Subject: Welding robots for our beam stations

Dear design office,

We build stations that weld stiffeners into long steel beams, and sell them to bridge and crane works. For these we need a six-axis arc-welding robot arm on a 6 m floor rail, with torch, wire feeder, seam sensor and torch cleaner. We expect to take 400 a year.

The arm must carry 6 kg at the tool flange, with the centre of mass up to 80 mm ahead of it and 50 mm off its axis. It must reach 2,011 mm to the wrist centre, as our fixtures are laid out for that. We need at least 4.5 m of travel on the rail, at 350 mm/s or more, and a repeatability of ±0.1 mm at the wrist. The torch dips between stiffeners, so its welding cable must not hang where it can catch on them.

We supply the control cabinet, welding set and wire drum. They stand on a wheeled platform of 600 kg, which the robot pulls along by two tow bars with M10 bolts, 632 mm apart. The foot of the arm must also fit our fixed stands, which have four M16 bolts on a 320 mm square.

The rail gets a floor strip 1,050 mm wide. Our customers' shop cranes lift 500 kg, so nothing may arrive or be swapped in heavier pieces. The drives get 220 V and 4,300 W. Expect spatter, grinding dust and fume: IP54. The arm must meet ISO 10218-1, and every axis must hold still when the power drops.

We are aiming at EUR 30,000 for everything but our platform and what stands on it. We understand that you have machining, gear cutting, sheet metal, welding and paint shops, and regular suppliers for castings, forgings, mouldings, extrusions, electronics and drives.

Regards,
Purchasing, beam welding stations

## Design

**What the arm has to hold up**

The worst static case is the arm stretched out level with 6 kg on the flange. A shoulder 165 mm ahead of the waist axis, a 775 mm lower arm and a forearm of 1,050 mm set off by 210 mm give 165 + 775 + √(1,050² + 210²) = 2,011 mm.

With estimated link masses, the moment about J2 is 30×0.39 + 27×0.85 + 15×1.48 + 4×1.89 + 6×2.04 + 9×0.56 = 82 kg m, or 801 N m. The last term is the feeder. J3 sees about 240 N m. J5 holds 6 kg at 0.2 m plus the wrist, about 14 N m. J4 sees about 20 N m with the wrist bent, since the wrist housing lies to one side, and J6 6×9.81×0.05 = 3 N m.

J1 carries no weight but must swing about 135 kg m². Reaching 160°/s in 0.3 s takes 135×2.79/0.3 = 1,256 N m.

On the rail, about 450 kg of robot and 600 kg of platform reach 400 mm/s in half a second with 840 N. Rolling drag adds perhaps 180 N.

**Keeping the torch cable out of the beam**

A cable slung outside the forearm is the cheap way, but it would catch on the stiffeners. I take it through the forearm instead, from a feeder behind the elbow, through J4 and J6 into the torch. A liner with a 32 mm bore keeps it off the steel in J6.

This costs a simple J6. Its motor can't stand behind its reducer, so it lies beside the J5 motor in a box on the wrist housing. A belt, a cross shaft through J5, spur gears and a bevel pair lead round the cable: 60/25 × 30/70 × 60/30 × 30 = 61.7:1. J5 movement also turns J6, which the controller must compensate.

The same thinking gives J1 a hollow reducer with its motor to one side. A motor on the axis would push the harness outside.

**One-sided joints, and what they are made of**

A forked lower arm would need a second bearing in line with each reducer. The bought cycloidal reducers have main bearings made for an overhang, so the arm bolts to one side only.

At J2's peak of 2,700 N m, nine M12 screws at 60 mm radius each see 5 kN. With friction of 0.15 that needs 33 kN of clamping. On the 111 mm² under a head this is 300 MPa, more than cast aluminium bears, so a hard steel plate lies under each three screws.

The arm castings are A356. In iron with the same walls, the lower arm and elbow castings would add about (22×0.39 + 16×0.85)×9.81 = 218 N m at J2, and pass the motor's rated torque. The turret turns about J1 and adds nothing at J2, so it is ductile iron, which is stiffer.

| Axis | Needed | Rated / peak |
|---|---|---|
| Rail | 1,020 N | 3,500 / 8,000 N |
| J1 | 1,256 N m, briefly | 690 / 2,000 |
| J2 | 801 N m | 920 / 2,700 |
| J3 | 240 N m | 380 / 1,000 |
| J4 | 20 N m | 35 / 105 |
| J5 | 14 N m | 17.9 / 44 |
| J6 | 3 N m | 12.8 / 25 |

The ratings are motor torque × ratio × efficiency; for J2 that is 9.55×121×0.8. Every motor has a spring-applied brake.

Repeatability decides where the gears go. J1's spur pair has about 0.16 mm of backlash at 83 mm radius. Ahead of the 36.75:1 reducer this becomes 0.11 mm at the wrist; behind it, it would be 3.9 mm. So I can leave the flanks as hobbed and hardened, which also saves money.

**A rail that fits the strip and the crane**

A one-piece 6 m bed would weigh about 650 kg. I divide it into three 1,998 mm sections of about 225 kg: beams 85, seat bars 52, feet 35, guides and rack 37, end plates 16. They join with dowelled plates, and guides and rack end with the bed.

The price rules out a machined cast bed. Ours is welded from stock box section, and only the bars under the guides and rack are ground after welding. Four guide blocks carry the carriage; with the arm at rest, none sees more than about 3 kN.

An energy chain beside the bed would add its 203 mm trough to the 920 mm over the feet, and 1,123 mm is too wide. It therefore runs between the beams, where 196 mm of height allows a 75 mm bend radius. Three rollers carry its upper run. The arm's 22 mm power cable couldn't take that bend, but the cabinet travels with us, so this cable doesn't flex. The chain carries only the platform's supplies: mains, work lead, gas, air, stop circuit and data.

**Making 400 a year**

Housings are sand cast: at this volume the price won't carry die-casting tools. They get cored rooms, mostly 1.1 to 1.5° of draft and about 3 mm of stock on machined faces. Most brackets and the motor plates are laser cut. The guide covers are the exception, since 2,400 a year at 2 m each make 4.8 km of one profile, so they are roll-formed. I buy servos, reducers, guides, rack, chain, feeder, torch, sensor, cleaner and lubricator.

**Putting it together and keeping it running**

The rail sections are built and bolted together first, then the carriage, riser and cleaner go on. The J1 reducer is bolted under the turret, the base to the reducer, and this waist to the riser. J1 motor, J2 drive, lower arm and elbow follow. Forearm and wrist are built on the bench with their belts already tensioned. The harness goes in before the arm's covers; torch, sensor and feeder come last.

For service, the wrist motors unplug behind a forearm cover. Belt motors sit on sliding plates. Each axis is set to zero with one or two 4 mm gauge pins.

**Check against the brief**

- 6 kg payload: met by calculation for the drives. J2 has the least reserve, 801 of 920 N m, and rests on estimated masses. The tilting loads on the joint bearings are still to be checked.
- Reach 2,011 mm: met.
- Rail travel 4.5 m: met, 5.2 m between the buffers.
- Rail speed 350 mm/s: met, 400 mm/s at 2,040 rpm, with the platform in tow.
- ±0.1 mm: to be tested. The J1 spur pair alone can give ±0.05 mm. The reducers, the rail's gearbox and its 0.03 mm of mesh backlash add to that, and have to be summed first.
- Torch cable: to be tested between real stiffeners. It is covered in the forearm tube and in J6, but between them about 0.35 m lies open under the motor box, and needs a guard if it catches. The sensor's thin hose still runs outside, up to about 0.13 m off the forearm tube, and needs a closer guide that lets J4 turn. Neither is in the model yet.
- Tow bars and foot pattern: met, M10 at 632 mm and four 18 mm holes on a 320 mm square.
- 1,050 mm strip: met, 920 mm over the feet.
- 500 kg lifts: met by estimate; rail sections and arm are each under 300 kg.
- 220 V, 4,300 W: to be tested on the real cycle. The seven motors add up to 6,600 W if all work at their rating. The cycle's power must be worked out; above 4,300 W, the controller has to hold the accelerations back.
- IP54: to be tested for drives and plugs. Missed by the turret's motor room, which is open and drained; the motor in it is IP65. Missed too inside the base and its connector box, since the riser below them is open. Before release, base and turret must be closed against dust and spray, which the model doesn't have yet. To be worked out are another way out for the turret's water, which drains through base and riser, and seals for the hood, the cover and the loose cores of the harness. How warm the J1 motor then runs has to be tested.
- ISO 10218-1: to be assessed. Only the rail and J1 have end stops in the model; how J2 and J3 are limited is to be worked out. Holding without power: brakes on all seven axes, to be tested. Their torques must first be set against the loads, on J2 801/121 = 6.6 N m.
- EUR 30,000: not costed; suppliers' quotes and shop times are needed before release. Sand castings, the welded bed and unground gears serve it.

Some weak spots stay open. The torch cable bends tightly at the ends of J5 and is a wear part; its radius there must be checked against the maker's limit, and its life tested. Over part of J6's turn the sensor would meet the motor box, so the buyer's controller must end J5 at +100° there instead of +130°. The rack is open, and the station's fence must guard it. The buyer has yet to confirm both. Whoever teaches the robot stands inside that fence, and the 23 mm between rack and carriage plate would let a finger reach the pinion. So a bent sheet, welded under the carriage, closes the pinion's run-in on both sides and from below, and leaves 4 mm to the rack. The chain's longest free span, about 1.35 m, needs checking against its maker's load chart, and a fourth rail section would need a gliding chain.

design.py (build123d, millimetres) builds the pieces and their assembly, and ends with product, the parts list, where each made piece names the folder of its shop programs. Its other words: bodies: what moves as one, the first standing still; joins: how the copies of a body hold; joints: a tree, each at 0 in the pose drawn; stops: copies that meet at the end of a range; couples: gears, screws, belts and cables; order: each copy with the way it comes from, and how far; show: about six seconds of the product at work; stands: false if it is held, hung or bolted down; mounted: what a wall, door or bench holds; yearly: how many are made in a year; spec: the ratings, loads, sizes and flows of such a product; drives: what moves each axis; tools: tool points with their payload; harnesses: wires and cables with their ends, holds and runs, cut to length. Part 1 of 6:

FILE: design.py
"""Six-axis hollow-wrist arc welding robot, 6 kg, 2,011 mm reach, on its floor rail.

Each link has its own frame: x forward, y to the robot's left, z up. A feature lies on a plane, at u and v
across it and h along its normal; on SIDE planes h counts to the robot's right.
"""
import math
from bisect import bisect
from functools import cache
from itertools import accumulate
from typing import NamedTuple

from build123d import *


UP, SIDE, ALONG = Plane.XY, Plane.XZ, Plane.YZ
UPRIGHT = Plane((0, 0, 0), x_dir=(0, 0, 1), z_dir=(0, 1, 0))
CUT = Mode.SUBTRACT
PITCH = {3: 0.5, 4: 0.7, 5: 0.8, 6: 1, 8: 1.25, 10: 1.5, 12: 1.75, 16: 2}
CLEARANCE = {3: 3.4, 4: 4.5, 5: 5.5, 6: 6.6, 8: 9, 10: 11, 12: 13.5, 16: 18}
CAP_HEAD = {3: 5.5, 4: 7, 5: 8.5, 6: 10, 8: 13, 10: 16, 12: 18, 16: 24}
HEX_KEY = {3: 2.5, 4: 3, 5: 4, 6: 5, 8: 6, 10: 8, 12: 10, 16: 14}
THIN, MEDIUM, THICK, HEAVY = 1.52, 3.04, 4.76, 6.35  # sheet gauges
DRAFT = 1.5
POSTS = (30, 150, 270)
PLAY = 0.04  # comes off every spigot
WIDE_PLAY = 0.12  # comes off the large spigots, whose seats are milled
TIGHT = 0.04  # goes onto every press seat
SNUG = 0.02  # comes off the large bearings' bores: N7
SMALL_SEAT, SMALL_JOURNAL = 15.99, 8.005  # bearing 688: M7 and k5
LEAD_IN = 0.5
KEY_ROOM = 0.3  # over the back of a key
KEYS = {8: (3, 1.2), 14: (5, 2), 19: (6, 2.5), 22: (6, 2.5), 25: (4, 1.5), 32: (10, 3), 55: (6, 2)}  # DIN 6885, by shaft: width, and how far the key stands out
GAUGE_PIN = 4  # sets each axis to zero: through two holes in line, or as a two-pin gauge across the seam


def at(plane, u=0, v=0, h=0, turn=0, flip=False):
    return Plane(plane.location * Pos(u, v, h) * Rot(0, 0, turn) * Rot(180 * flip, 0, 0))


def polar(r, angle, u=0, v=0):
    return u + r * math.cos(math.radians(angle)), v + r * math.sin(math.radians(angle))


def ring(d, count, start=0):
    return [polar(d / 2, start + k * 360 / count) for k in range(count)]


def grid(us, vs):
    return [(u, v) for u in us for v in vs]


def pair(half, middle=0):
    return middle - half, middle + half


def groups(d, spread):
    """Three groups of three screws, on the three posts of a cycloidal reducer's carrier."""
    return [polar(d / 2, post + k * spread) for post in POSTS for k in (-1, 0, 1)]


def oblong(u0, u1, v0, v1, r):
    """The four corner circles of a rounded rectangle."""
    return [(u0 + r, v0 + r, r), (u1 - r, v0 + r, r), (u1 - r, v1 - r, r), (u0 + r, v1 - r, r)]


class Round(NamedTuple):
    """A turned shape. outside and inside run h, diameter, h, diameter, ... h; edge is the chamfer."""
    outside: tuple
    inside: tuple = ()
    edge: float = LEAD_IN


class Screws(NamedTuple):
    """Screws across the joint at h = face. Their heads bear at face + grip."""
    plane: Plane
    points: list
    size: int
    length: int
    face: float
    grip: float
    kind: str = "ISO4762"

    def on(self, plane):
        return self._replace(plane=plane)

    @property
    def way(self):
        return math.copysign(1, self.grip)

    @property
    def depth(self):
        return math.ceil(self.length - abs(self.grip) + 1.6 * PITCH[self.size])


class Holes(NamedTuple):
    """Plain holes from their mouth at h0 to h1."""
    plane: Plane
    points: list
    d: float
    h0: float
    h1: float


class Dowel(NamedTuple):
    """A pin that clocks a joint; it stands from h upward."""
    plane: Plane
    point: tuple
    d: int
    length: int
    h: float

    def hole(self, h0, h1, plane=None):
        return Holes(plane or self.plane, [self.point], self.d, h0, h1)


class Servo(NamedTuple):
    frame: float
    pilot: float
    pilot_height: float
    circle: float
    screw: int
    flange: float
    shaft: float
    shaft_length: float
    stator: float
    brake: float
    cap: float
    cap_length: float


class Belt(NamedTuple):
    """HTD belt drive: pitch, teeth of the two pulleys, belt length and width."""
    pitch: float
    driver: int
    driven: int
    length: float
    width: float

    def diameter(self, teeth):
        return round(teeth * self.pitch / math.pi - {3: 0.76, 5: 1.14}[self.pitch], 2)

    @property
    def centres(self):
        b = self.length - self.pitch * (self.driver + self.driven) / 2
        return (b + math.sqrt(b * b - 2 * ((self.driven - self.driver) * self.pitch / math.pi) ** 2)) / 4


# ---- Axes
SHOULDER_AHEAD, SHOULDER_HEIGHT, ARM_LENGTH, ELBOW_OFFSET, FOREARM_LENGTH, FLANGE_AHEAD = 165, 520, 775, 210, 1050, 115
POSE = {"J1": -75, "J2": 14, "J3": -25, "J4": -11, "J5": -88, "J6": 90}
# The flange is clocked so that the seam sensor faces away from the motor box at J6 zero: J5 has its whole range while J6 stands between -110 and +90, or a turn from there.
# On the rest of the turn an interference zone of the controller ends J5 at +100
RANGE = {"J1": (-165, 165), "J2": (-80, 135), "J3": (-81, 155), "J4": (-180, 180), "J5": (-130, 130), "J6": (-360, 360)}
FLANGE_CLOCK = -150

# ---- Rail: 2 m sections that bolt together, with the end stops on the two outer ends
RACK_MODULE, RACK_TEETH, RACK_SIZE, RAIL_PINION_TEETH = 3, 212, 29, 25
RAIL_LENGTH = round(RACK_TEETH * math.pi * RACK_MODULE, 2)  # bed, guides and rack end together, in the middle of a tooth gap
SECTION_COUNT = 3
RAIL_MIDDLE, BEAM_Y, GUIDE_Y, RACK_Y = 160, 350, 372, 302
FOOT, FOOT_X = (101.6, 920, 15.88), (-800, 0, 800)  # each lies under both beams, as a sleeper
ANCHORS = Holes(UP, grid([-24], pair(FOOT[1] / 2 - 25)), 18, FOOT[2], 0)
BEAM = (101.6, 203.2, 4.76)
BEAM_Z = FOOT[2] + BEAM[1] / 2
PLATE_STOCK, GROUND_PLATE = 19.05, 18.6  # the seat bars and the riser's top are ground flat after welding
SEAT_BAR = (88.9, GROUND_PLATE)  # the bed is welded with both bars clamped face down on a flat table, stress relieved and straightened to 0.3
JOINT_THICK, JOINT_EAR, EAR_TIP, EAR_TOP = 15.88, 88, 112, 88  # the ribs of the carriage pass over the ear
JOINT_PLATE = [(-BEAM[0] / 2, -BEAM[1] / 2, 8), (EAR_TIP, -BEAM[1] / 2, 8), (EAR_TIP, EAR_TOP, 8), (BEAM[0] / 2, EAR_TOP, 4), (BEAM[0] / 2, BEAM[1] / 2, 8), (-BEAM[0] / 2, BEAM[1] / 2, 8)]
JOINT_DOWEL = Holes(UP, [(JOINT_EAR, 0)], 12, 0, -JOINT_THICK)
SECTION_DOWEL = Dowel(ALONG, (0, 0), JOINT_DOWEL.d, 30, -15)
BEAM_LENGTH = RAIL_LENGTH - 2 * JOINT_THICK
BEAM_SIDE = BEAM_Y + BEAM[0] / 2
GUIDE_COVER_Y, GUIDE_COVER_Z = (345, 450), (150, 180, 324)  # lip and outer wall; lower edge, knee and roof: the edge of the carriage runs under it
GUIDE_COVER_PLAY = 5  # its screws sit in slots along the rail
TROUGH, SHEET_LENGTH = (203.2, 63.5, 2), 1996
TROUGH_Z = FOOT[2] + TROUGH[2]
END_STOP = (25.4, 63.5, -90, 166)  # thickness, width, from and to above the beam's middle
GUIDE = (RAIL_LENGTH, 34, 29)  # size 35 profile rail
GUIDE_BLOCK = (112, 70, 55)
BLOCK_X, BLOCK_SEAT = pair(285, RAIL_MIDDLE), (140, 3)  # length and depth of the milled seats
SEAT_Z = FOOT[2] + BEAM[1] + SEAT_BAR[1]
SEAT_PIN, SEAT_PIN_DEPTH = Round((0, 8, 20), edge=0.8), 15  # two rows, reamed in one jig: the leading guide and the rack lie against them
PIN_ROWS = (BEAM_Y - GUIDE_Y + (GUIDE[1] + SEAT_PIN.outside[1]) / 2, BEAM_Y - RACK_Y + RACK_MODULE - RACK_SIZE - SEAT_PIN.outside[1] / 2)
SEAT_PINS = Holes(UP, grid(range(-950, 951, 380), PIN_ROWS), SEAT_PIN.outside[1], 0, -SEAT_BAR[1])
CARRIAGE_PLATE, CARRIAGE_THICK = oblong(-200, 520, -410, 410, 10), 19.05
CARRIAGE_WINDOWS = [oblong(170, 430, -95, 125, 30), oblong(-85, 85, -85, 85, 30)]  # for the cables of the chain, and under the riser
CARRIAGE_Z = SEAT_Z + GUIDE_BLOCK[2] + CARRIAGE_THICK - BLOCK_SEAT[1]
RIB, RIB_LENGTH, RIB_Y = (50.8, 76.2, 6.35), 590, 170  # a frame of four box ribs under the plate
RIB_X, RIB_Z = (RIB_LENGTH + RIB[0]) / 2, -CARRIAGE_THICK - RIB[1] / 2
DRIVE_AT = (370, -RACK_Y + RACK_MODULE * RAIL_PINION_TEETH / 2)
DRIVE_PLATE, DRIVE_THICK, DRIVE_WINDOW = oblong(-88, 88, -70, 70, 8), 9.53, oblong(-62, 62, -63, 63, 8)  # slides toward the rack to set the mesh
RAIL_DRIVE = at(UP, *DRIVE_AT, DRIVE_THICK)
JACK_BLOCK, JACK = (38.1, 25.4, 32), at(UP, DRIVE_AT[0], DRIVE_AT[1] + 105)
LUBRICATOR = at(UP, 95, -288)
PUMP_TANK, PUMP_HEAD, PUMP_PANEL, PUMP_Z = oblong(-82, 142, -44, 44, 14), oblong(-76, 76, -44, 44, 12), oblong(-64, 54, 134, 196, 4), (100, 110, 204, 222)  # tops of tank, deck, head and lid
PUMP_FILLER, PUMP_GAUGE, PUMP_OUTLET, PUMP_GLAND = at(UP, 114, -14), at(SIDE, -122, 172), at(UP, -122, 0, 112, flip=True), at(SIDE, 50, 150, -43, flip=True)
METERING_NOZZLE = Round((-42, 4, -8, 6, 0, 10, 38), (-42, 2, 38), 0.3)  # drips onto the rack
RISER_HEIGHT, RISER_TUBE = 250, (228.6, 228.6, 9.53)
RISER_FOOT, RISER_FOOT_THICK = oblong(-135, 135, -235, 235, 15), 19.05
RISER_TOP, RISER_TOP_THICK = oblong(-185, 185, -185, 185, 25), GROUND_PLATE
RISER_GUSSET, RISER_GUSSET_Y = [(10, 0), (0, -10), (0, -95), (8, -95), (62, -8), (62, 0)], 88
RISER_CLAMP = at(UP, 0, 150, RISER_FOOT_THICK)
BUFFER = (63, 50, 10, 20)  # diameter, height, stud and its length; two take the carriage at full speed and thrust in 16 mm
TRAVEL = SECTION_COUNT * RAIL_LENGTH / 2 - BUFFER[1] - RIB_X - RIB[0] / 2  # the blocks then have 54 mm of guide left
GEARBOX_HEIGHT = 155
RAIL_PINION = Round((0, 81, 27, 60, 45), (0, 32, 45))
RAIL_PINION_Z = SEAT_Z + 2 - CARRIAGE_Z - DRIVE_THICK
PINION_GUARD = (67, 4)  # half its length, between the drive's window and screws; its gap to rack and guide block

# ---- Energy chain: fixed in the middle of the trough; where its bend never comes, rollers carry the upper run
CHAIN_LINKS, CHAIN_PITCH, CHAIN_RADIUS, CHAIN_WIDTH, CHAIN_HEIGHT, CHAIN_CHEEK = 69, 46, 75, 145, 42, 10
CHAIN_BAR, CHAIN_SLIT, CHAIN_EAR, CHAIN_TONGUE = (16, 4), 26, 3, (30, 20)  # the outer bars open over each lane, so that the cables are laid in; their snap-in lids are left off
CHAIN_LANES, CHAIN_SEPARATOR = {"Services": -44, "Mains": 0, "Work lead": 44}, (24, 3)  # in each lane the cables lie side by side; a separator's place and thickness
CHAIN_BRACKET, CHAIN_HANGER = (76.2, 2 * RIB_Y - RIB[0], HEAVY), at(UP, 390, 0, -80)
ROLLER_X, ROLLER_GAP = (-700, 250), 3  # places in each trough; the chain's moving end passes over the treads by this gap
ROLLER_STANDS = [(0, ROLLER_X[1]), *((1, x) for x in ROLLER_X)]  # trough and place
ROLLER_COUNT = len(ROLLER_STANDS)
ROLLER_TREAD, ROLLER_FLANGE, ROLLER_AXLE = (50, CHAIN_WIDTH + 5), (70, 4, 3), 15  # diameter and width; diameter, width of the cone and of the rim
ROLLER_Z = TROUGH_Z + 2 * CHAIN_RADIUS - ROLLER_GAP - ROLLER_TREAD[0] / 2
ROLLER_POST = (50.8, HEAVY, 138)
ROLLER_POST_Y = TROUGH[0] / 2 - TROUGH[2] - ROLLER_POST[1]  # its inner face

# ---- Clamps at the carriage's rear edge, where the cables cross to the platform that it tows
POWER_BUNDLE, CHAIN_BUNDLE, SIGNAL_BUNDLE = 22, 19, 15
EDGE_X, EDGE_PITCH, EDGE_LEAD = 505, 55, 110
EDGE_CLAMPS = {harness: (copy, at(UP, EDGE_X, k * EDGE_PITCH), bundle) for k, (harness, copy, bundle) in enumerate((
    ("Arm signals", "Signal clamp-1", SIGNAL_BUNDLE), ("Rail", "Signal clamp-2", SIGNAL_BUNDLE), ("Services", "Signal clamp-3", SIGNAL_BUNDLE),
    ("Mains", "Bundle clamp-1", CHAIN_BUNDLE), ("Work lead", "Bundle clamp-2", CHAIN_BUNDLE)), -3)}
EDGE_CLAMPS["Cleaner"] = ("Signal clamp-4", at(UP, EDGE_X, RISER_CLAMP.origin.Y), SIGNAL_BUNDLE)
EDGE_CLAMPS["Arm power"] = ("Power clamp-1", at(UP, 495, 220, turn=30), POWER_BUNDLE)  # further out and aslant, for the wide bend of its cable

# ---- Outrigger, and the torch cleaner that leans on its end
OUTRIGGER, OUTRIGGER_LENGTH, OUTRIGGER_POST = (76.2, 101.6, 4.76), 660, (76.2, 76.2, 4.76)
OUTRIGGER_AT = Pos(-(RISER_TUBE[0] + OUTRIGGER_LENGTH) / 2, 0, RISER_FOOT_THICK + OUTRIGGER[1] / 2)
OUTRIGGER_CLAMPS = [at(SIDE, x, 0, -OUTRIGGER[0] / 2, flip=True) for x in pair(120)]
POST_AT, POST_HEIGHT, CLEANER_TILT = Pos(-725, 0, RISER_FOOT_THICK + OUTRIGGER[1]), 72, 26
CLEANER_PLATE, CLEANER_PLATE_THICK = oblong(-75, 75, -82, 82, 10), 9.53
CLEANER_AT = POST_AT * Pos(0, 0, POST_HEIGHT) * Rot(0, -CLEANER_TILT, 0) * Pos(0, 0, CLEANER_PLATE_THICK)
CLEANER_CASE, CLEANER_TRAY, TRAY_WIDTH = (156, 164, 305), [(78, -80), (190, -135), (245, -50), (78, -50)], 244
REAMER, BOTTLE, BOTTLE_SHAPE = at(UP, 110, -8), Plane(Pos(88, -162, 62) * Rot(0, CLEANER_TILT, 0)), Round((-140, 68, -44, 74, -24, 42, -18, 50, 0, 10, 8), edge=3)
CLEANER_SOCKET, CLEANER_AIR, SPRAY_INLET = at(UP, -40, 100, 40, flip=True), at(UP, 0, 100, 40, flip=True), at(UP, 110, -60, 110, flip=True)

# ---- Motors: standard servo faces of 130, 110, 60 and 40 mm
SERVO_J1 = Servo(130, 110, 6, 145, 8, 12, 22, 35, 85, 42, 76, 48)
SERVO_J2 = Servo(130, 110, 6, 145, 8, 12, 22, 35, 140, 52, 92, 40)
SERVO_J3 = Servo(110, 95, 6, 130, 8, 12, 19, 35, 118, 44, 72, 38)
SERVO_J4 = Servo(60, 50, 3, 70, 5, 7, 14, 30, 78, 40, 54, 26)
SERVO_WRIST = Servo(40, 30, 2.5, 46, 4, 5, 8, 25, 68, 34, 36, 22)
POWER_PLUG, SIGNAL_PLUG, SMALL_PLUG = (23, 28, 30, 38), (17, 21, 24, 30), (12, 17, 20, 26)  # M23, M17 and M12: thread, body, height of the outlet, its length
SOCKET_HEIGHT, SOCKET_THREAD = 14, 8

# ---- Base
BASE_FOOT, FOOT_THICK, FOOT_WEB = oblong(-185, 185, -185, 185, 25), 30, 20
BASE_RADIUS, BASE_HEIGHT, BASE_WALL, BASE_REAR, BASE_TAIL = 190, 157, 9, -270, (250, 152)
DECK = (93, 103)
DECK_PAD = (204, 90, 111)
J1_CARRIER_SEAT = (111, 186, 108)
DECK_HOLE = 100
DRAIN, BASE_DRAINS = 6.6, ring(290, 8, 22.5)
BOLT_SPOT = 33
DOWEL, DOWELS = 12, grid([170], pair(132))
BASE_LUG, BASE_LUG_THICK = at(ALONG, 0, 79, -160, flip=True), 14  # hangs from the deck and faces the rear window
BASE_CLAMP, BASE_BRACKET = at(UP, -140, 0, 58, flip=True), (62, 88, -128)  # the bracket's width, top and tip
EARTH_BOSS, EARTH_SPOT, LOCK_WASHER = at(BASE_LUG, -48, 0, -1), 18, Round((0, 11, 0.7), (0, 6.4, 0.7), 0)
# The turret's lug meets the stop at 168 degrees; the pin, and the solid roof of the tail that it stands in, bear 62 kN
J1_STOP, STOP_SPOT, STOP_SEAT, TAIL_ROOF = at(UP, -247, 0, 156), 50, (0, 30, -38), 112
STOP_PIN, STOP_SLEEVE = Round((STOP_SEAT[2], STOP_SEAT[1] + TIGHT, 32, 36, 35), edge=1), Round((0, 46, 32), (0, STOP_SEAT[1], 32))
CONNECTOR_BOX = (212, 146, 58, 18)  # length, width, height, flange
BOX_WALL, BOX_FLANGE, BOX_CORNER, BOX_SPOT, GASKET = 6, 8, 12, 10, 2
CONNECTOR_FACE = at(ALONG, 0, 76, BASE_REAR, flip=True)
SOCKET_U, SOCKET_SPANS, SOCKET_WINDOW = (-72, 72), (130, 83), 36  # heavy-duty housings, size 24 B for the motors and 10 B for the signals: span of the screws
HOOD_GLANDS = Round((-12, 32, 2, 38, 18), edge=2), Round((-12, 24, 2, 30, 18), edge=2)  # for the motor cable and the signal cable
BOX_EARTH_BOSS = at(UP, SOCKET_U[1], -55, 39, flip=True)
BOARD, BOARD_HOLE, BOARD_HOLES, BOARD_H = (84, 104, 1.6), 3.2, grid(pair(37), pair(47)), 46
CELL_Y, CELL_PEG, CELL_PEGS = 41, 2.64, [(-23.25, 6), (23.25, -6)]  # holder of the AA cell
BOARD_PLUGS = [*grid((-22, 0, 22), (-28, -12)), (6, 10)]  # six encoders, then the controller

# ---- J1: hollow cycloidal reducer and its spur stage
J1_MODULE, J1_TEETH, J1_RATIO, J1_MOTOR_ANGLE = 2, (25, 83), 36.75, 205
J1_MOTOR = at(UP, *polar(J1_MODULE * sum(J1_TEETH) / 2, J1_MOTOR_ANGLE), turn=J1_MOTOR_ANGLE)
J1_CARRIER = Round((108, 186 - WIDE_PLAY, 118, 170, 168), (108, 61, 150, 112, 168))
J1_CASE = Round((119, 199, 140, 250, 160, 199 - WIDE_PLAY, 172), (119, 170.2, 172))
J1_SLEEVE = Round((150.2, 110, 178), (150.2, 70, 178))
CENTRE_GEAR = Round((174, 70 - PLAY, 178, 110, 182, 170, 197, 76, 200, 70.01, 209), (174, 62, 209))
J1_PINION = Round((182, 54, 199, 40, 211), (182, 22, 211))
CABLE_TUBE = Round((102, 88, 108, J1_CARRIER.inside[1] - PLAY, 116, 60, 222), (102, 54, 222), 1)
J1_MOTOR_Z = 218

# ---- Turret
SKIRT_RADIUS, SKIRT_Z, DRUM_RADIUS, DRUM_TOP, TURRET_WALL = 215, (160, 194), 197, 290, 7
BOWL = [(215, -186, 184, -170, 122, (3.4, 2.3), 0), (260, -189, 205, -174, 124, (3.6, 2.4), 0), (310, -191, 227, -178, 125, (3.8, 2.6), 0),
        (360, -192, 246, -180, 126, (3.8, 2.7), 0), (410, -192, 260, -180, 126, (3.8, 2.7), 0)]
LOW_DECK, HIGH_DECK, DECK_STEP, DECK_THICK = 350, 400, (-92, -32), 11
TURRET_OPENING = [(-151, -113, 35), (10, -128, 20), (10, 88, 20), (-101, 23, 85)]
TURRET_REAR = -214
STOP_LUG, STOP_LUG_HALF, STOP_RIB = oblong(200, 260, 162, 186, 4), 28, 10
TURRET_FLOOR, TURRET_DRAINS = (200, 209), [polar(141, a) for a in (138, 152, 166, 255, 272)]
J1_CASE_SEAT = (160, 199, 173)
J1_BEARING_SEAT = (199, 90 - SNUG, 210, 82, 218)
J1_MOTOR_SEAT = (218, 110, 211.5, 60, 200)
CHEEK_RADIUS, CHEEK = 128, (-25, 72)
SHOULDER = at(SIDE, SHOULDER_AHEAD, SHOULDER_HEIGHT)
J2_MOTOR_H = -22
J2_MOTOR_SEAT = (J2_MOTOR_H, 110, -15, 60, -6)
J2_CASE_SEAT = (72, 226, 44, 186, 31)
EYES, EYE_Z = [(-112, 152), (-40, -203)], 338
ARM_GROMMET = (at(UP, 78, -143, HIGH_DECK), 32, 14)  # place, hole, bore
MOTOR_GROMMET = (at(SIDE, 8, 368, -130, flip=True), 24, 11)
OUTLET_BOX, OUTLET_HOLE, OUTLET_WALL = (72, 70, 58, 16), 20, 56
OUTLET_FACE = at(Plane(Pos(TURRET_REAR, 0, 0) * Rot(0, 0, DRAFT) * ALONG.location), -120, 286, turn=-90, flip=True)
OUTLET, OUTLET_SOCKET = at(SIDE, 0, 34, 1.5 - OUTLET_BOX[1] / 2, flip=True), (16, 1.5, 24)  # thread, pitch, spot face
TURRET_CLAMP = at(SIDE, 50, 362, 186, turn=45)
DRESS_THREADS = Screws(at(SIDE, -19, 331, -126, turn=53, flip=True), grid(pair(20), [0]), 6, 12, 0, 1)  # for a hose clamp on the left side
TURRET_BRACKET = at(UP, 0, 16, J1_MOTOR_Z, turn=90)
HOOD = (-150, 30, -98, 6, 412)  # x from and to, y from and to, top
HOOD_VENTS = Holes(SIDE, [(-138 + 10 * column, 363 + 9 * row) for row in range(5) for column in range(5 + row)], 5, -HOOD[3], -HOOD[2])

# ---- J2 and J3: two-stage cycloidal reducers
J2_CASE = Round((-2, 172, 32, 186 - WIDE_PLAY, 44, 221, 62, 180, 74), (-2, 160.2, 74))
J2_CARRIER = Round((0, 160 - WIDE_PLAY, 80), (0, 39, 80))
J2_INPUT = Round((-15, 36, 58), (-15, 22, 14, 6.6, 58))
J3_CASE = Round((16, 124, 38, 134 - WIDE_PLAY, 48, 160, 63, 132, 74), (16, 118.2, 74))
J3_CARRIER = Round((18, 118 - WIDE_PLAY, 80), (18, 34, 80))
J3_INPUT = Round((-8, 31, 65), (-8, 19, 21, 6.6, 65))
CYCLOID_RATIO = 121

# ---- Lower arm: z along it, x from and to, y from and to, fullness, parting
ARM = [(-108, -108, 108, -128, -78, (6, 6), -92), (40, -112, 100, -130, -78, (6, 6), -92), (130, -118, 76, -146, -78, (6, 6), -92),
       (215, -126, 71, -171, -78, (6, 6), -92), (400, -135, 70, -172, -78, (6, 6), -92), (580, -124, 70, -171, -78, (6, 6), -92),
       (670, -104, 76, -146, -78, (6, 6), -92), (745, -92, 89, -130, -78, (6, 6), -92), (865, -90, 90, -128, -78, (6, 6), -92)]
ARM_ROOM = [(135, -104, 63, -132, -87, (6, 5), -97), (215, -116, 61, -156, -87, (6, 5), -97), (400, -125, 60, -157, -87, (6, 5), -97),
            (580, -114, 60, -156, -87, (6, 5), -97), (665, -92, 63, -132, -87, (6, 5), -97)]
ARM_CHANNEL = [(0, 0, 84), (238, 165, -200), (238, 635, -200), (0, ARM_LENGTH, 68), (-12, 600, 60), (-272, 100, -200)]
ARM_INNER, ARM_SEAT, ARM_FLOOR, ARM_FLAT = 77, 80, 102, 166
ARM_BRIDGE = (202, 593)  # under the cover the outer wall is closed: the arm is a box, and the harness runs through it
ARM_BAND = (-116, 76, 522, 572)
ARM_TOP = at(SIDE, 0, ARM_LENGTH)
ARM_DRAINS = grid(pair(20, -12), (100, 118, 680, 696))
ARM_GATE = -106  # the flat where the gate is milled off
ARM_COVER = oblong(-88, 52, 200, 595, 5)
ARM_PLUGS, PLUG_HOLE, PLUG_FACE = [(-30, 287), (-30, 453)], 16, 75
ARM_CLAMPS, DRIVER_HOLE = [at(SIDE, -12, z, 127, turn=90) for z in (235, 550)], 10
ARM_EARTH_BOSS = at(SIDE, 20, 160, 110)
HOSE_CLAMPS = [at(SIDE, -14, z, ARM_FLAT + MEDIUM, turn=90) for z in (215, 570)]
CARRIER_WASHERS = {"J2": (120, 20, 28), "J3": (86, 26, 26)}  # a hard plate under each three screws: their circle and spread, its width

# ---- Elbow housing and J4
ELBOW_RADIUS, ELBOW = 102, (-18, 72)
J3_MOTOR_H = -15
J3_MOTOR_SEAT = (J3_MOTOR_H, 95, -8.5, 44, 13)
J3_CASE_SEAT = (72, 164, 48, 134, 37)
WEB, WEB_H, WEB_WINDOW = [(20, -18, 84), (232, 122, 22), (100, 170, 38)], (-12, 45), (150, 70, 25)
PLATFORM, PLATFORM_Z = [(-62, 107, 8), (-62, 70, 8), (-5, 85, 8), (-20, 107, 8)], 112
ROLL = at(ALONG, 0, ELBOW_OFFSET)
BARREL = Round((100, 168, 232, 180, 281), edge=3)
BELT_CASE_H = (58, 90, 102)  # rear face, floor, front
J4_BELT, J4_MOTOR_ANGLE = Belt(5, 30, 48, 440, 9), -45
J4_MOTOR = at(ROLL, *polar(J4_BELT.centres, J4_MOTOR_ANGLE), turn=J4_MOTOR_ANGLE)
BELT_CASE, CASE_RIM = [(0, 0, 88), (11, -103, -10), (44, -98, 22), (80, -111, 38), (111, -80, 38)], 11
REAR_PLATE_THICK = HEAVY
REAR_PLATE_H = BELT_CASE_H[0] - REAR_PLATE_THICK
J4_PLATE, J4_PLATE_H, J4_WINDOW = oblong(-34, 34, -44, 44, 14), 92, oblong(-34, 34, -32, 32, 8)
J4_NOTCH = oblong(-8, 8, -43, -24, 7.5)  # lets the motor's sockets through
J4_BEARING_SEAT = (90, 72 - SNUG, 104, 66, 112)
J4_CASE_SEAT = (278, 171, 254, 143, 230)
J4_CASE = Round((212, 134, 244, 143 - WIDE_PLAY, 254, 170, 266, 144, 276), (212, 100.2, 239.8, 124.2, 276))  # size 40: 170 across, bore 46
J4_OUTPUT = Round((240, 124, 280, 60 - PLAY, 283), (240, 46, 283))
J4_GENERATOR = Round((205, 76, 213, 100, 239.5), (205, 52, 209, 46, 239.5))
J4_SHAFT = Round((62, 55 - 2 * PLAY, 94, 55.01, 104, 58, 199, 76, 205, 52 - PLAY, 208), (62, 47, 208))
J4_PULLEY = Round((63, J4_BELT.diameter(J4_BELT.driven), 76, 68, 86), (63, 55, 86), 0.3)
GUIDE_TUBE = Round((48, 45.01, 312), (48, 41.28, 312))
J4_FLANGE = Round((280, 172, 292, 110 - WIDE_PLAY, 295, 58, 315), (280, 60, 283.5, GUIDE_TUBE.outside[1] - TIGHT, 312, GUIDE_TUBE.inside[1], 315))
BRACKET_ANGLE, BRACKET_REACH, BRACKET_PAD = 53, (150, 245, 292), 88
ELBOW_BRACKET = at(SIDE, h=BRACKET_PAD, turn=BRACKET_ANGLE)
BRACKET_RISE, BRACKET_WIDTH = 64, 22
REAR_BEARING_SEAT = (REAR_PLATE_H, 58 - SNUG, BELT_CASE_H[0])
J4_KEY, J4_SET_H = (55, 4, 66, 86), 81  # shaft, height of the key, from and to
REAR_BRACKET = at(ROLL, -20, 0, REAR_PLATE_H, turn=180, flip=True)
WAVE_RATIO, J6_RATIO = 50, 30

# ---- Forearm
TUBE_RADIUS, TUBE_WALL, TUBE_H = 61, 7, (292, 305, 664, 678)
TUBE_FLANGES, TUBE_NECKS, TUBE_SPIGOT, TUBE_SEAT = (172, 176), (142, 147), 140, (TUBE_H[0], 110, TUBE_H[0] + 4)
HATCH_X, HATCH, HATCH_COVER, HATCH_ANGLE = (392, 556), (48, 24), (150, 100), 40
FOREARM_CLAMP = at(SIDE, HATCH_X[0] + 13, 0, -40)

# ---- Wrist housing and J5
BEND = at(SIDE, FOREARM_LENGTH)
WRIST_RIM = [(704, 40, 10), (745, -172, -200), (FOREARM_LENGTH, 0, 50), (866, 108, 34), (706, 136, 12)]
WRIST_TRAY = [(712, 48, 8), (745, -172, -210), (FOREARM_LENGTH, 0, 38), (866, 108, 24), (713, 128, 9)]
WRIST_INNER, WRIST_DECK, WRIST_FACE, WRIST_COVER_TOP, COVER_WALL, COVER_NOTCH = 66, 93, 100, 131, 4, 14
MOTOR_BOX, MOTOR_BOX_END, MOTOR_BOX_EDGE = [(714, 56, 18), (864, 76, 20), (858, 113, 26), (716, 125, 20)], -60, 13
WRIST_FLANGE, WRIST_SEAT, WRIST_CABLE_HOLE = (TUBE_H[3], 698), (TUBE_H[3], TUBE_SPIGOT, 681, 64, 706), (0, 56, 24)
TORCH_GROMMET = Round((684, WRIST_SEAT[3], 696), (684, 56, 694, 23, 696))
LEAD_BUSH, LEAD_HOLES = Round((682, WRIST_CABLE_HOLE[2], 692)), [(y, z) for z, y in grid(pair(4), pair(4))]
GUSSET_FACE, GUSSET_SLOT, SLOT_PLATE = 82, [(729, 0, 9), (749, 0, 9)], [(715, 0, 12), (763, 0, 12)]
WRIST_PLUGS = [at(SIDE, 980, 13, WRIST_INNER), at(SIDE, 754, 108, MOTOR_BOX_END)]
WRIST_CLAMP = at(SIDE, 731, 79, MOTOR_BOX_END - 4, turn=-35, flip=True)
J5_BELT, J6_BELT = Belt(3, 25, 40, 537, 6), Belt(3, 25, 60, 711, 6)  # the driven pulleys have no flanges, so the belts slide on
J5_MOTOR_ANGLE, J6_MOTOR_ANGLE = 155, 163
J5_MOTOR, J6_MOTOR = at(BEND, *polar(J5_BELT.centres, J5_MOTOR_ANGLE)), at(BEND, *polar(J6_BELT.centres, J6_MOTOR_ANGLE))
MOTOR_PLATE, MOTOR_WINDOW, PLATE_SLOTS = oblong(-35, 35, -34, 22, 6), oblong(-23, 23, -22, 22, 5), [(-28, 14), (28, 14), (0, -28)]
LEAD_NOTCH = oblong(-44, -15, -9, 7, 5)  # the motor goes in with its leads
J5_CASE_SEAT = (WRIST_FACE, 81, 82, 62, 66)
J5_CASE = Round((67, 62 - PLAY, 82, 80, 90, 60, 103), (67, 56.2, 80, 25.2, 103), 0.3)  # size 17: 80 across, bore 19, 56.5 long
J5_OUTPUT = Round((61, 32 - PLAY, 64, 56, 79.8), (61, 25.2, 79.8), 0.3)
J5_GENERATOR = Round((58.5, 25, 115), (58.5, 19, 115), 0.3)
J5_PULLEY = Round((105, J5_BELT.diameter(J5_BELT.driven), 112.5), (105, J5_GENERATOR.outside[1] - TIGHT, 112.5), 0.3)
CROSS_PULLEY = Round((108, 18, 115.5, J6_BELT.diameter(J6_BELT.driven), 123), (108, 8, 123), 0.3)
WRIST_PULLEY = Round((0, 20, 7, 28, 8, J5_BELT.diameter(J5_BELT.driver), 15.5, 18 + 2 * TIGHT, 17), (0, 8, 17), 0.2)
J4_MOTOR_PULLEY = Round((0, 30, 8.5, 52, 10, J4_BELT.diameter(J4_BELT.driver), 21, 38 + 2 * TIGHT, 23), (0, 14, 23), 0.3)
WRIST_PULLEY_RING, J4_PULLEY_RING = Round((15.5, 28, 17), (15.5, 18, 17), 0), Round((21, 52, 23), (21, 38, 23), 0)
GROOVE = {3: (2.1, 1.25), 5: (3.4, 2.15)}  # HTD grooves by pitch: width, depth
J4_PULLEY_H, J5_PULLEY_H, J6_PULLEY_H, BELT_MIDDLE = 85, 97, 107.5, 11.75

# ---- Wrist body and J6
SPUR_TEETH, BEVEL_TEETH, BEVEL_FACE = (70, 30), (30, 60), 6  # module 1; both meshes run in grease, at 7.9 m/s at most
LAYSHAFT = at(SIDE, sum(SPUR_TEETH) / 2)
WRIST_HUB = 48
WRIST_PLATE, PLATE_H = [(0, 0, WRIST_HUB), (76, -24, 14), (76, 24, 14)], (56, 64)
WRIST_DRUM, WRIST_HUB_H = (26, 100, 96), 31  # rear face, diameter, front face
GEAR_POCKET, GEAR_FLOOR = [(0, 0, 37.5), (50, 0, 19)], 44
GREASE_WAYS, NIPPLE_SPOT = Holes(LAYSHAFT, grid([0], pair(13)), 4, GEAR_FLOOR, 33), 14  # from the bevels to the spur gears
SHAFT_SEAT = (GEAR_FLOOR, SMALL_SEAT, 39, 13, 37)
LAYSHAFT_SEAT = (*SHAFT_SEAT[:-1], 34)
WRIST_DOWEL, WRIST_DOWEL_LENGTH, WRIST_DOWELS = 4, 10, grid([30], pair(38))  # shut in between two blind holes
WRIST_DOWEL_H = pair(WRIST_DOWEL_LENGTH / 2, PLATE_H[0])
J6_CASE_SEAT, J6_SEAL_SEAT = (96, 76, 33), (26, 47, 30, 42, 33)
J6_SEAL_SPOT = 56
CROSS_SHAFT = Round((39, SMALL_JOURNAL, 44, 9 + TIGHT, 54, SMALL_JOURNAL + 2, 108, 7.98, 122.5), edge=0.3)
BEVEL_HUB = (7, 14, 36)  # the pinion's bore, hub and back face, which is pressed up to the shaft's shoulder
PINION_SHAFT = Round((26, BEVEL_HUB[0] + 0.03, BEVEL_HUB[2], SMALL_JOURNAL, 44, 9 + TIGHT, 56, SMALL_JOURNAL, 61), edge=0.3)
CROSS_KEY = (8, 3, 109, 119)
PLATE_PILOT, PLATE_SEAT = (64, 32, 56), (56, SMALL_SEAT, 61, 13, 62)
SPUR_GEARS = [Round((46, teeth + 2, 54), (46, 9, 54), 0.3) for teeth in SPUR_TEETH]
J6_CASE = Round((76, 76 - PLAY, 96, 93, 104), (76, 50.2, 90, 64.2, 97, 74.2, 104), 0.3)  # large-bore size 25: 93 across, bore 41, 53 long
J6_OUTPUT = Round((90.2, 64, 97.2, 74, 106), (90.2, 41, 102, 50, 106), 0.3)
J6_GENERATOR = Round((53, 45.5, 73, 50, 89.8), (53, 41, 89.8), 0.3)
TOOL_FLANGE = Round((25, 40, 103, 50 - PLAY, 106, 84, FLANGE_AHEAD, 55 - PLAY, 119), (25, 36, 113, 45, 119), 0.4)  # 55 spigot, 45 H7, six M4, a 4 H7 pin hole
TORCH_LINER, LINER_BELL = Round((21, 48, 25, TOOL_FLANGE.inside[1] + 2 * TIGHT, 50, 35.9, 119), (21, 32, 119)), 6  # keeps the live cable off the steel
INSULATOR = Round((FLANGE_AHEAD, 84, 131), (FLANGE_AHEAD, 55, 119.5, 40, 131))
INSERT, SMALL_WASHER, WASHER_SINK = Round((-8, 6, 0), (-8, 4, 0), 0), Round((0, 9, 0.8), (0, 4.3, 0.8), 0), 9.5

# ---- Torch, sensor and feeder
COLLISION_MOUNT = Round((128, 40 - PLAY, 131, 80, 136, 72, 190, 66, 196, 70, 212), (128, 24, 148))
MOUNT_THREAD, MOUNT_PLUG = (24, 1.5, 128, 144), Round((114, 28, 128, 24, 144), edge=1)
MOUNT_FLAT, LEAD_PORT, PORT_GLAND = 33, Plane(Rot(-30, 0, 0) * Pos(146, 0, 0) * Rot(0, 45, 0)), Round((40, 10, 58), edge=1)
TORCH_BODY = (212, 270, 64, 52)  # from and to, and its diameters there
TORCH_NUT, TORCH_NECK = Round((270, 46, 304), (270, 24, 304), 2), Round((270, 24, 545), (270, 6, 545))
NOZZLE, CONTACT_TIP = (545, 610, 25, 17), Round((545, 14, 575, 8, 610), (545, 1.4, 610), 0.3)
SENSOR_X, SENSOR_Z, SENSOR_WIDTH = (158, 296), (74, 126), 36
SENSOR_BRACKET_X, SENSOR_SOCKET = (142, 166, 272), at(SIDE, 250, 98, -SENSOR_WIDTH / 2 - 1, flip=True)  # heel, knee and toe of the bracket
FEEDER_PAD, FEEDER_PAD_THICK, PAD_FLOOR, PAD_SINK, WIDE_WASHER = oblong(-322, -170, -52, 30, 8), 20, 7, 19, Round((0, 18, 1.6), (0, 6.4, 1.6), 0)
FEEDER_Z = PLATFORM_Z + HEAVY + FEEDER_PAD_THICK
FEEDER, FEEDER_H, FEEDER_WINDOW = oblong(-366, -150, FEEDER_Z, 274, 5), (-58, 64), oblong(-330, -200, 168, 228, 8)
FEEDER_CHANNEL = (-325, -16, -64, 42, 35)  # x from and to, y from and to, depth
HOSE_BRACKET = (-292, -390, -11, 72, 52, 51)  # x from and to, y, width; length and slope of its hanging leg
HOSE_PACK_CLAMP = at(Plane(Pos(HOSE_BRACKET[1], HOSE_BRACKET[2], PLATFORM_Z) * Rot(0, HOSE_BRACKET[5], 0)), HOSE_BRACKET[4] - 10, flip=True)
OUTLET_THREAD = (24, 1.5, -150, -160)  # diameter, pitch, from and to
TORCH_PLUG = Round((-160, 24, -150, 40, -118, 30, -108), edge=1)
TORCH_UNION = Round((-108, 27, -92, 20, -84, 29, -62), edge=1)

# ---- Cables: diameters, and the bundles that the clamps grip
HOSE_BUNDLE, MAIN_BUNDLE, ARM_BUNDLE, SMALL_BUNDLE, WRIST_BUNDLE, WRIST_LEAD = 38, 20, 14, 13, 8, 5
CLAMP_WALL, CLAMP_EAR, CLAMP_WIDTH = 2.5, 3, 14


def clamp_screws(plane, bundle, under=0):
    return Screws(plane, grid([0], pair(bundle / 2 + 9)), 5, 16 if under else 12, -under, CLAMP_EAR + under)


def motor_screws(plane, servo, length, face, way, count=4):
    return Screws(plane, ring(servo.circle, count, 45), servo.screw, length, face, way * servo.flange)


def box_screws(plane, box, inset):
    return Screws(plane, grid(pair((box[0] + box[3]) / 2 + 2), pair(box[1] / 2 - inset)), 4, 16, 0, BOX_FLANGE, "ISO7380")


def socket_screws(span, plane=UP):
    return Screws(plane, grid(pair(16), pair(span / 2)), 4, 10, CONNECTOR_BOX[2], 4, "ISO7380")


# ---- Screws
LEVELLING_SCREWS = Screws(UP, [(-u, v) for u, v in ANCHORS.points], 12, 30, FOOT[2], 30 - FOOT[2])
END_STOP_SCREWS = Screws(ALONG, grid([0], pair(68)), 12, 40, 0, -JOINT_THICK)
SECTION_SCREWS = END_STOP_SCREWS._replace(length=45, face=JOINT_THICK, grip=-2 * JOINT_THICK)
GUIDE_COVER_SCREWS = Screws(SIDE, grid(range(-900, 901, 600), [GUIDE_COVER_Z[0] + 12]), 6, 10, BEAM_SIDE, THIN, "ISO7380")
TROUGH_SCREWS = Screws(UP, grid([0], pair(83)), 5, 12, FOOT[2], TROUGH[2], "ISO7380")
CHAIN_SCREWS = Screws(CHAIN_HANGER, grid(pair(14), pair(80)), 5, 16, 0, HEAVY)
ROLLER_POST_SCREWS = Screws(SIDE, grid(pair(14), [TROUGH_Z + 40]), 6, 10, TROUGH[0] / 2 - TROUGH[2], TROUGH[2], "ISO7380")
ROLLER_AXLE_SCREW = Screws(SIDE, [(0, ROLLER_Z)], 6, 16, ROLLER_POST_Y, ROLLER_POST[1], "ISO7380")
EDGE_CLAMP_SCREWS = [clamp_screws(plane, bundle) for _, plane, bundle in EDGE_CLAMPS.values()]
GUIDE_SCREWS = Screws(UP, grid(range(-960, 961, 80), [0]), 8, 30, 0, 17)
RACK_SCREWS = Screws(UP, grid(range(-960, 961, 160), [-14]), 8, 35, 0, 20)
BLOCK_SCREWS = Screws(UP, grid(pair(25), pair(25)), 8, 30, 0, CARRIAGE_THICK - BLOCK_SEAT[1])
GEARBOX_SCREWS = Screws(RAIL_DRIVE, ring(145, 4, 45), 8, 20, 0, -DRIVE_THICK)
DRIVE_WASHER = Round((0, 20, 2), (0, 10.5, 2), 0)
DRIVE_SCREWS = Screws(at(UP, *DRIVE_AT), grid(pair(76), pair(45)), 10, 30, 0, DRIVE_THICK + DRIVE_WASHER.outside[-1])
JACK_SCREW = Screws(at(SIDE, 0, DRIVE_THICK + 9, flip=True), [(0, 0)], 8, 50, 0, 10, "ISO4026")
STATION_THREADS = Screws(UP, grid([500], pair(316)), 10, 20, 0, 1)  # for the tow bars of the station's platform
RAIL_MOTOR_SCREWS = motor_screws(RAIL_DRIVE, SERVO_J1, 25, GEARBOX_HEIGHT, 1)
RAIL_PINION_SCREW = Screws(RAIL_DRIVE, [(0, 0)], 10, 25, RAIL_PINION_Z + 1, -5)
LUBRICATOR_SCREWS = Screws(LUBRICATOR, [(-96, 32), (156, -32)], 6, 16, 0, 4)
RACK_NOZZLE = Screws(at(UP, -75, -RACK_Y), [(0, 0)], 6, 9, 0, 1)
RISER_SCREWS = Screws(UP, grid((-105, 0, 105), pair(210)), 16, 35, 0, RISER_FOOT_THICK)
CLEANER_SCREWS = Screws(UP, grid(pair(55), pair(66)), 8, 20, 0, -CLEANER_PLATE_THICK)
REAMER_SCREWS = Screws(ALONG, grid(pair(30, REAMER.origin.Y), [267]), 5, 20, CLEANER_CASE[0] / 2, 12)
CUTTER_SCREWS = Screws(SIDE, grid(pair(18, 36), [205]), 5, 40, -CLEANER_CASE[1] / 2, -32)
BASE_BOLTS = Screws(UP, grid(pair(160), pair(160)), 16, 45, 0, FOOT_THICK - 2)  # 320 square
LIFTING_THREADS = Screws(UP, grid(pair(136), pair(172)), 10, 20, 0, -1)
BASE_BRACKET_SCREWS = Screws(BASE_LUG, grid(pair(16), [0]), 5, 12, 0, THICK)
EARTH_SCREW = Screws(EARTH_BOSS, [(0, 0)], 6, 12, 0, LOCK_WASHER.outside[-1])
ARM_EARTH_SCREW, BOX_EARTH_SCREW = EARTH_SCREW.on(ARM_EARTH_BOSS), EARTH_SCREW.on(BOX_EARTH_BOSS)
J1_CARRIER_SCREWS = Screws(UP, groups(146, 18), 12, 35, 108, -18)
J1_CASE_SCREWS = Screws(UP, ring(230, 12, J1_MOTOR_ANGLE)[1:], 10, 35, 160, -20)
CABLE_TUBE_SCREWS = Screws(UP, ring(78, 6), 4, 12, 108, -6)
CENTRE_GEAR_SCREWS = Screws(UP, ring(94, 6), 6, 20, 178, 12)
J1_MOTOR_SCREWS = motor_screws(J1_MOTOR, SERVO_J1, 25, J1_MOTOR_Z, 1)
J1_PINION_SCREW = Screws(J1_MOTOR, [(0, 0)], 6, 16, 183, -3)
CONNECTOR_BOX_SCREWS = box_screws(CONNECTOR_FACE, CONNECTOR_BOX, 18)
BOARD_SCREWS = Screws(CONNECTOR_FACE, BOARD_HOLES, 3, 8, BOARD_H, -BOARD[2], "ISO7380")
OUTLET_BOX_SCREWS = box_screws(OUTLET_FACE, OUTLET_BOX, 14)
LOW_COVER_SCREWS = Screws(UP, [(-193, 0), (-193, -100), (-115, -155), (-112, 113)], 4, 12, LOW_DECK, THIN, "ISO7380")

HIGH_COVER_SCREWS = Screws(UP, [(10, -155), (10, 115)], 4, 12, HIGH_DECK, THIN, "ISO7380")
BRACKET_SCREWS = Screws(UP, grid((39, 53), [0]), 5, 10, 0, THICK)
J2_MOTOR_SCREWS = motor_screws(SHOULDER, SERVO_J2, 25, J2_MOTOR_H, -1)
J2_CASE_SCREWS = Screws(SHOULDER, ring(204, 16), 8, 35, 44, 18)
J2_INPUT_SCREW = Screws(SHOULDER, [(0, 0)], 6, 55, 13, 45)
J2_CARRIER_SCREWS = Screws(SIDE, groups(*CARRIER_WASHERS["J2"][:2]), 12, 45, ARM_SEAT, ARM_FLOOR + HEAVY - ARM_SEAT)
J3_MOTOR_SCREWS = motor_screws(SIDE, SERVO_J3, 25, J3_MOTOR_H, -1)
J3_CASE_SCREWS = Screws(SIDE, ring(147, 16), 6, 30, 48, 15)
J3_INPUT_SCREW = Screws(SIDE, [(0, 0)], 6, 55, 20, 45)
J3_CARRIER_SCREWS = Screws(ARM_TOP, groups(*CARRIER_WASHERS["J3"][:2]), 10, 45, ARM_SEAT, ARM_FLOOR + HEAVY - ARM_SEAT)
ARM_COVER_SCREWS = Screws(SIDE, grid((-80, 44), (235, 398, 560)), 4, 12, ARM_FLAT, MEDIUM, "ISO7380")
ELBOW_BRACKET_SCREWS = Screws(ELBOW_BRACKET, grid((266, 284), [0]), 5, 16, 0, THICK)
REAR_PLATE_SCREWS = Screws(ROLL, [*(polar(83, a) for a in (35, 100, 160, 225)), polar(33, -90, 80, -111), polar(33, 0, 111, -80)], 4, 14, BELT_CASE_H[0], -REAR_PLATE_THICK)
J4_PLATE_SCREWS = Screws(J4_MOTOR, grid(pair(14), pair(37)), 4, 12, J4_PLATE_H, -THICK)
J4_MOTOR_SCREWS = motor_screws(J4_MOTOR, SERVO_J4, 12, J4_PLATE_H, 1)
J4_CASE_SCREWS = Screws(ROLL, ring(158, 12, 15), 6, 25, 254, 12)
J4_SHAFT_SCREWS = Screws(ROLL, ring(67, 6), 4, 12, 205, -6)
J4_KEY_PLUG = Screws(SIDE, [(J4_SET_H, ELBOW_OFFSET)], 8, 8, BELT_CASE[0][2], 0.5, "ISO4026")  # shuts the way to the set screw
J4_OUTPUT_SCREWS = Screws(ALONG, ring(84, 8), 6, 25, 280, 15)
TUBE_REAR_SCREWS = Screws(ALONG, ring(154, 8, 22.5), 6, 25, TUBE_H[0], TUBE_H[1] - TUBE_H[0])
TUBE_FRONT_SCREWS = Screws(ALONG, ring(158, 8, 22.5), 6, 25, TUBE_H[3], TUBE_H[2] - TUBE_H[3])
HATCH_SCREWS = [Screws(Plane(Rot(side * HATCH_ANGLE, 0, 0) * SIDE.location), grid(pair(66), [0]), 4, 8, TUBE_RADIUS, THIN, "ISO7380") for side in (-1, 1)]
WRIST_COVER_SCREWS = Screws(SIDE, [(701, 141), (701, 37), (836, 15), (946, -16), polar(45, -12, FOREARM_LENGTH), (982, 83), (879, 134)], 4, 16, WRIST_FACE, 8)
SLOT_PLATE_SCREWS = Screws(SIDE, grid((711, 767), [0]), 4, 8, GUSSET_FACE, THIN, "ISO7380")
WRIST_PLATE_SLIDES = [Screws(plane, PLATE_SLOTS, 4, 12, WRIST_DECK, THICK) for plane in (J5_MOTOR, J6_MOTOR)]
WRIST_MOTOR_SCREWS = [motor_screws(plane, SERVO_WRIST, 10, WRIST_DECK, -1, 2) for plane in (J5_MOTOR, J6_MOTOR)]
J5_CASE_SCREWS = Screws(BEND, ring(71, 8), 3, 14, 82, 8)
CROSS_SHAFT_SCREW = Screws(BEND, [(0, 0)], 3, 6, CROSS_SHAFT.outside[-1], 1.5, "ISO7380")
J5_OUTPUT_SCREWS = Screws(SIDE, ring(46, 6, 30), 4, 10, 64, -3.5)
HUB_SCREWS = Screws(SIDE, [polar(42.5, a) for a in (100, 180, 260)], 4, 25, PLATE_H[0], -18)
WRIST_PLATE_SCREWS = Screws(SIDE, grid([78], pair(28)), 4, 12, PLATE_H[0], 3.5)
J6_CASE_SCREWS = Screws(ALONG, ring(84, 8, 22.5), 3, 12, 96, 4.5)
TOOL_FLANGE_SCREWS = Screws(ALONG, ring(66, 6, 30), 4, 10, 106, 4.5)
INSULATOR_SCREWS = Screws(ALONG, ring(70, 6), 4, 16, FLANGE_AHEAD, 8 + SMALL_WASHER.outside[-1])  # these and the mount's are tightened to 2 N m
MOUNT_SCREWS = Screws(ALONG, ring(70, 6, 30), 4, 12, 131, 5)
INSERT_THREADS = MOUNT_SCREWS._replace(size=INSERT.outside[1], length=9, grip=1)
TORCH_BRACKET_SCREWS = Screws(UP, grid([SENSOR_BRACKET_X[0] + 8], pair(9.5)), 4, 12, MOUNT_FLAT, THICK)
SENSOR_SCREWS = Screws(UP, grid(pair(20, 240), [0]), 4, 12, SENSOR_Z[0], -THICK)
NIPPLES = [Screws(plane, [(0, 0)], 6, 6, face, 1) for plane, face in ((at(UP, *polar(51.5, -75)), J1_MOTOR_Z), (SIDE, ARM_FLOOR), (ARM_TOP, ARM_FLOOR), (at(LAYSHAFT, flip=True), 47))]
GREASE_PLUGS = [Screws(plane, [(0, 0)], 6, 8, face, math.copysign(0.5, face), "ISO4026")  # outlets, opened for regreasing
                for plane, face in ((at(UP, *polar(51.5, 65)), J1_MOTOR_Z), (at(SHOULDER, 0, 80), CHEEK[0]), (at(ALONG, -25), 0.5 - ELBOW_RADIUS), (at(SIDE, -22, 0, 2 * WRIST_HUB_H, flip=True), WRIST_HUB_H))]
CHANNEL_SCREWS = Screws(UP, grid((-56, -28), (-36, 0)), 8, 20, PLATFORM_Z, HEAVY)
PAD_SCREWS = Screws(UP, grid((-280, -212), (-36, 14)), 5, 20, PLATFORM_Z + HEAVY, -HEAVY)
HOSE_BRACKET_SCREWS = Screws(UP, grid((-316, -300), pair(22, HOSE_BRACKET[2])), 5, 10, PLATFORM_Z, -THICK)
FEEDER_SCREWS = Screws(UP, grid((-306, -186), (-36, 14)), 6, 16, FEEDER_Z, -PAD_FLOOR - WIDE_WASHER.outside[-1])

# ---- Dowels that clock the links, and the pairs of holes that set each axis to zero
J2_DOWEL, J3_DOWEL = Dowel(SIDE, (0, 60), 10, 24, 70), Dowel(ARM_TOP, (0, 43), 8, 24, 70)
J4_DOWEL, TUBE_DOWELS = Dowel(ALONG, polar(42, 22.5), 6, 16, 273), [Dowel(ALONG, (0, 77), 6, 16, 284), Dowel(ALONG, (0, -79), 6, 16, 670)]
DIAMOND_PLAY = 0.03  # the head of a diamond pin is ground e7
FLANGE_DOWEL, MOUNT_DOWEL = Dowel(ALONG, polar(33, 15), 4, 20, 101), Dowel(ALONG, polar(25, 180), 4, 10, 126)
J2_ZERO, J3_ZERO, J5_ZERO = (-12, 118), (-12, -89), polar(42.5, 150)
ZERO = {name: Holes(plane, [spot], GAUGE_PIN, h0, h1) for name, plane, spot, h0, h1 in (
    ("rail bed", UP, (0, PIN_ROWS[1]), 0, -8), ("rail carriage", UP, (RAIL_MIDDLE, BEAM_Y - PIN_ROWS[1]), 0, -CARRIAGE_THICK),
    ("J1 base", SIDE, (0, 145), BASE_RADIUS - 2, BASE_RADIUS - 8), ("J1 turret", SIDE, (0, 170), SKIRT_RADIUS, SKIRT_RADIUS - 6),
    ("J2 turret", SHOULDER, J2_ZERO, CHEEK[1], CHEEK[1] - 7), ("J2 arm", SIDE, J2_ZERO, ARM_FLOOR + 3, ARM_INNER),
    ("J3 elbow", SIDE, J3_ZERO, ELBOW[1], ELBOW[1] - 7), ("J3 arm", ARM_TOP, J3_ZERO, ARM_FLOOR + 3, ARM_INNER),
    ("J4 elbow", SIDE, (244, ELBOW_OFFSET), 90, 84), ("J4 flange", ALONG, (0, 286), -86, -80),
    ("J5 housing", BEND, J5_ZERO, WRIST_INNER, WRIST_INNER + 5), ("J5 plate", UP, J5_ZERO, *PLATE_H), ("J5 body", SIDE, J5_ZERO, PLATE_H[0], WRIST_HUB_H),
    ("J6 body", Plane(Rot(-45, 0, 0) * SIDE.location), (88, 0), -51, -45), ("J6 flange", Plane(Rot(0, 0, -45 - FLANGE_CLOCK) * ALONG.location), (0, 110.5), 42, 37))}


# ======== Features

def outline(circles, inset=0):
    """The face inside a band drawn anticlockwise round circles (u, v, r); a negative r is a hollow corner."""
    circles = [(Vector(u, v), r - inset) for u, v, r in circles]
    normals = []
    for (a, ra), (b, rb) in zip(circles, circles[1:] + circles[:1]):
        normals.append(math.degrees(math.atan2(b.Y - a.Y, b.X - a.X) - math.acos((ra - rb) / (b - a).length)))
    arcs = []
    for (c, r), before, after in zip(circles, normals[-1:] + normals, normals):
        sweep = (after - before) % 360 if r > 0 else -((before - after) % 360)
        arcs.append([polar(r, before + sweep * k / 2, c.X, c.Y) for k in range(3)])
    with BuildSketch() as sketch:
        with BuildLine():
            for arc, following in zip(arcs, arcs[1:] + arcs[:1]):
                ThreePointArc(*arc)
                Line(arc[2], following[0])
        make_face()
    return sketch.sketch.face()


def polygon(corners):
    """The face inside corners (u, v) or (u, v, fillet radius)."""
    with BuildSketch() as sketch:
        with BuildLine():
            Polyline([c[:2] for c in corners], close=True)
        make_face()
        for c in corners:
            if len(c) > 2:
                fillet(sketch.vertices().sort_by_distance((*c[:2], 0))[0], c[2])
    return sketch.sketch.face()


def prism(face, plane, h0, h1, mode=Mode.ADD):
    return extrude(plane.offset(h0) * face, abs(h1 - h0), dir=plane.z_dir * math.copysign(1, h1 - h0), mode=mode)
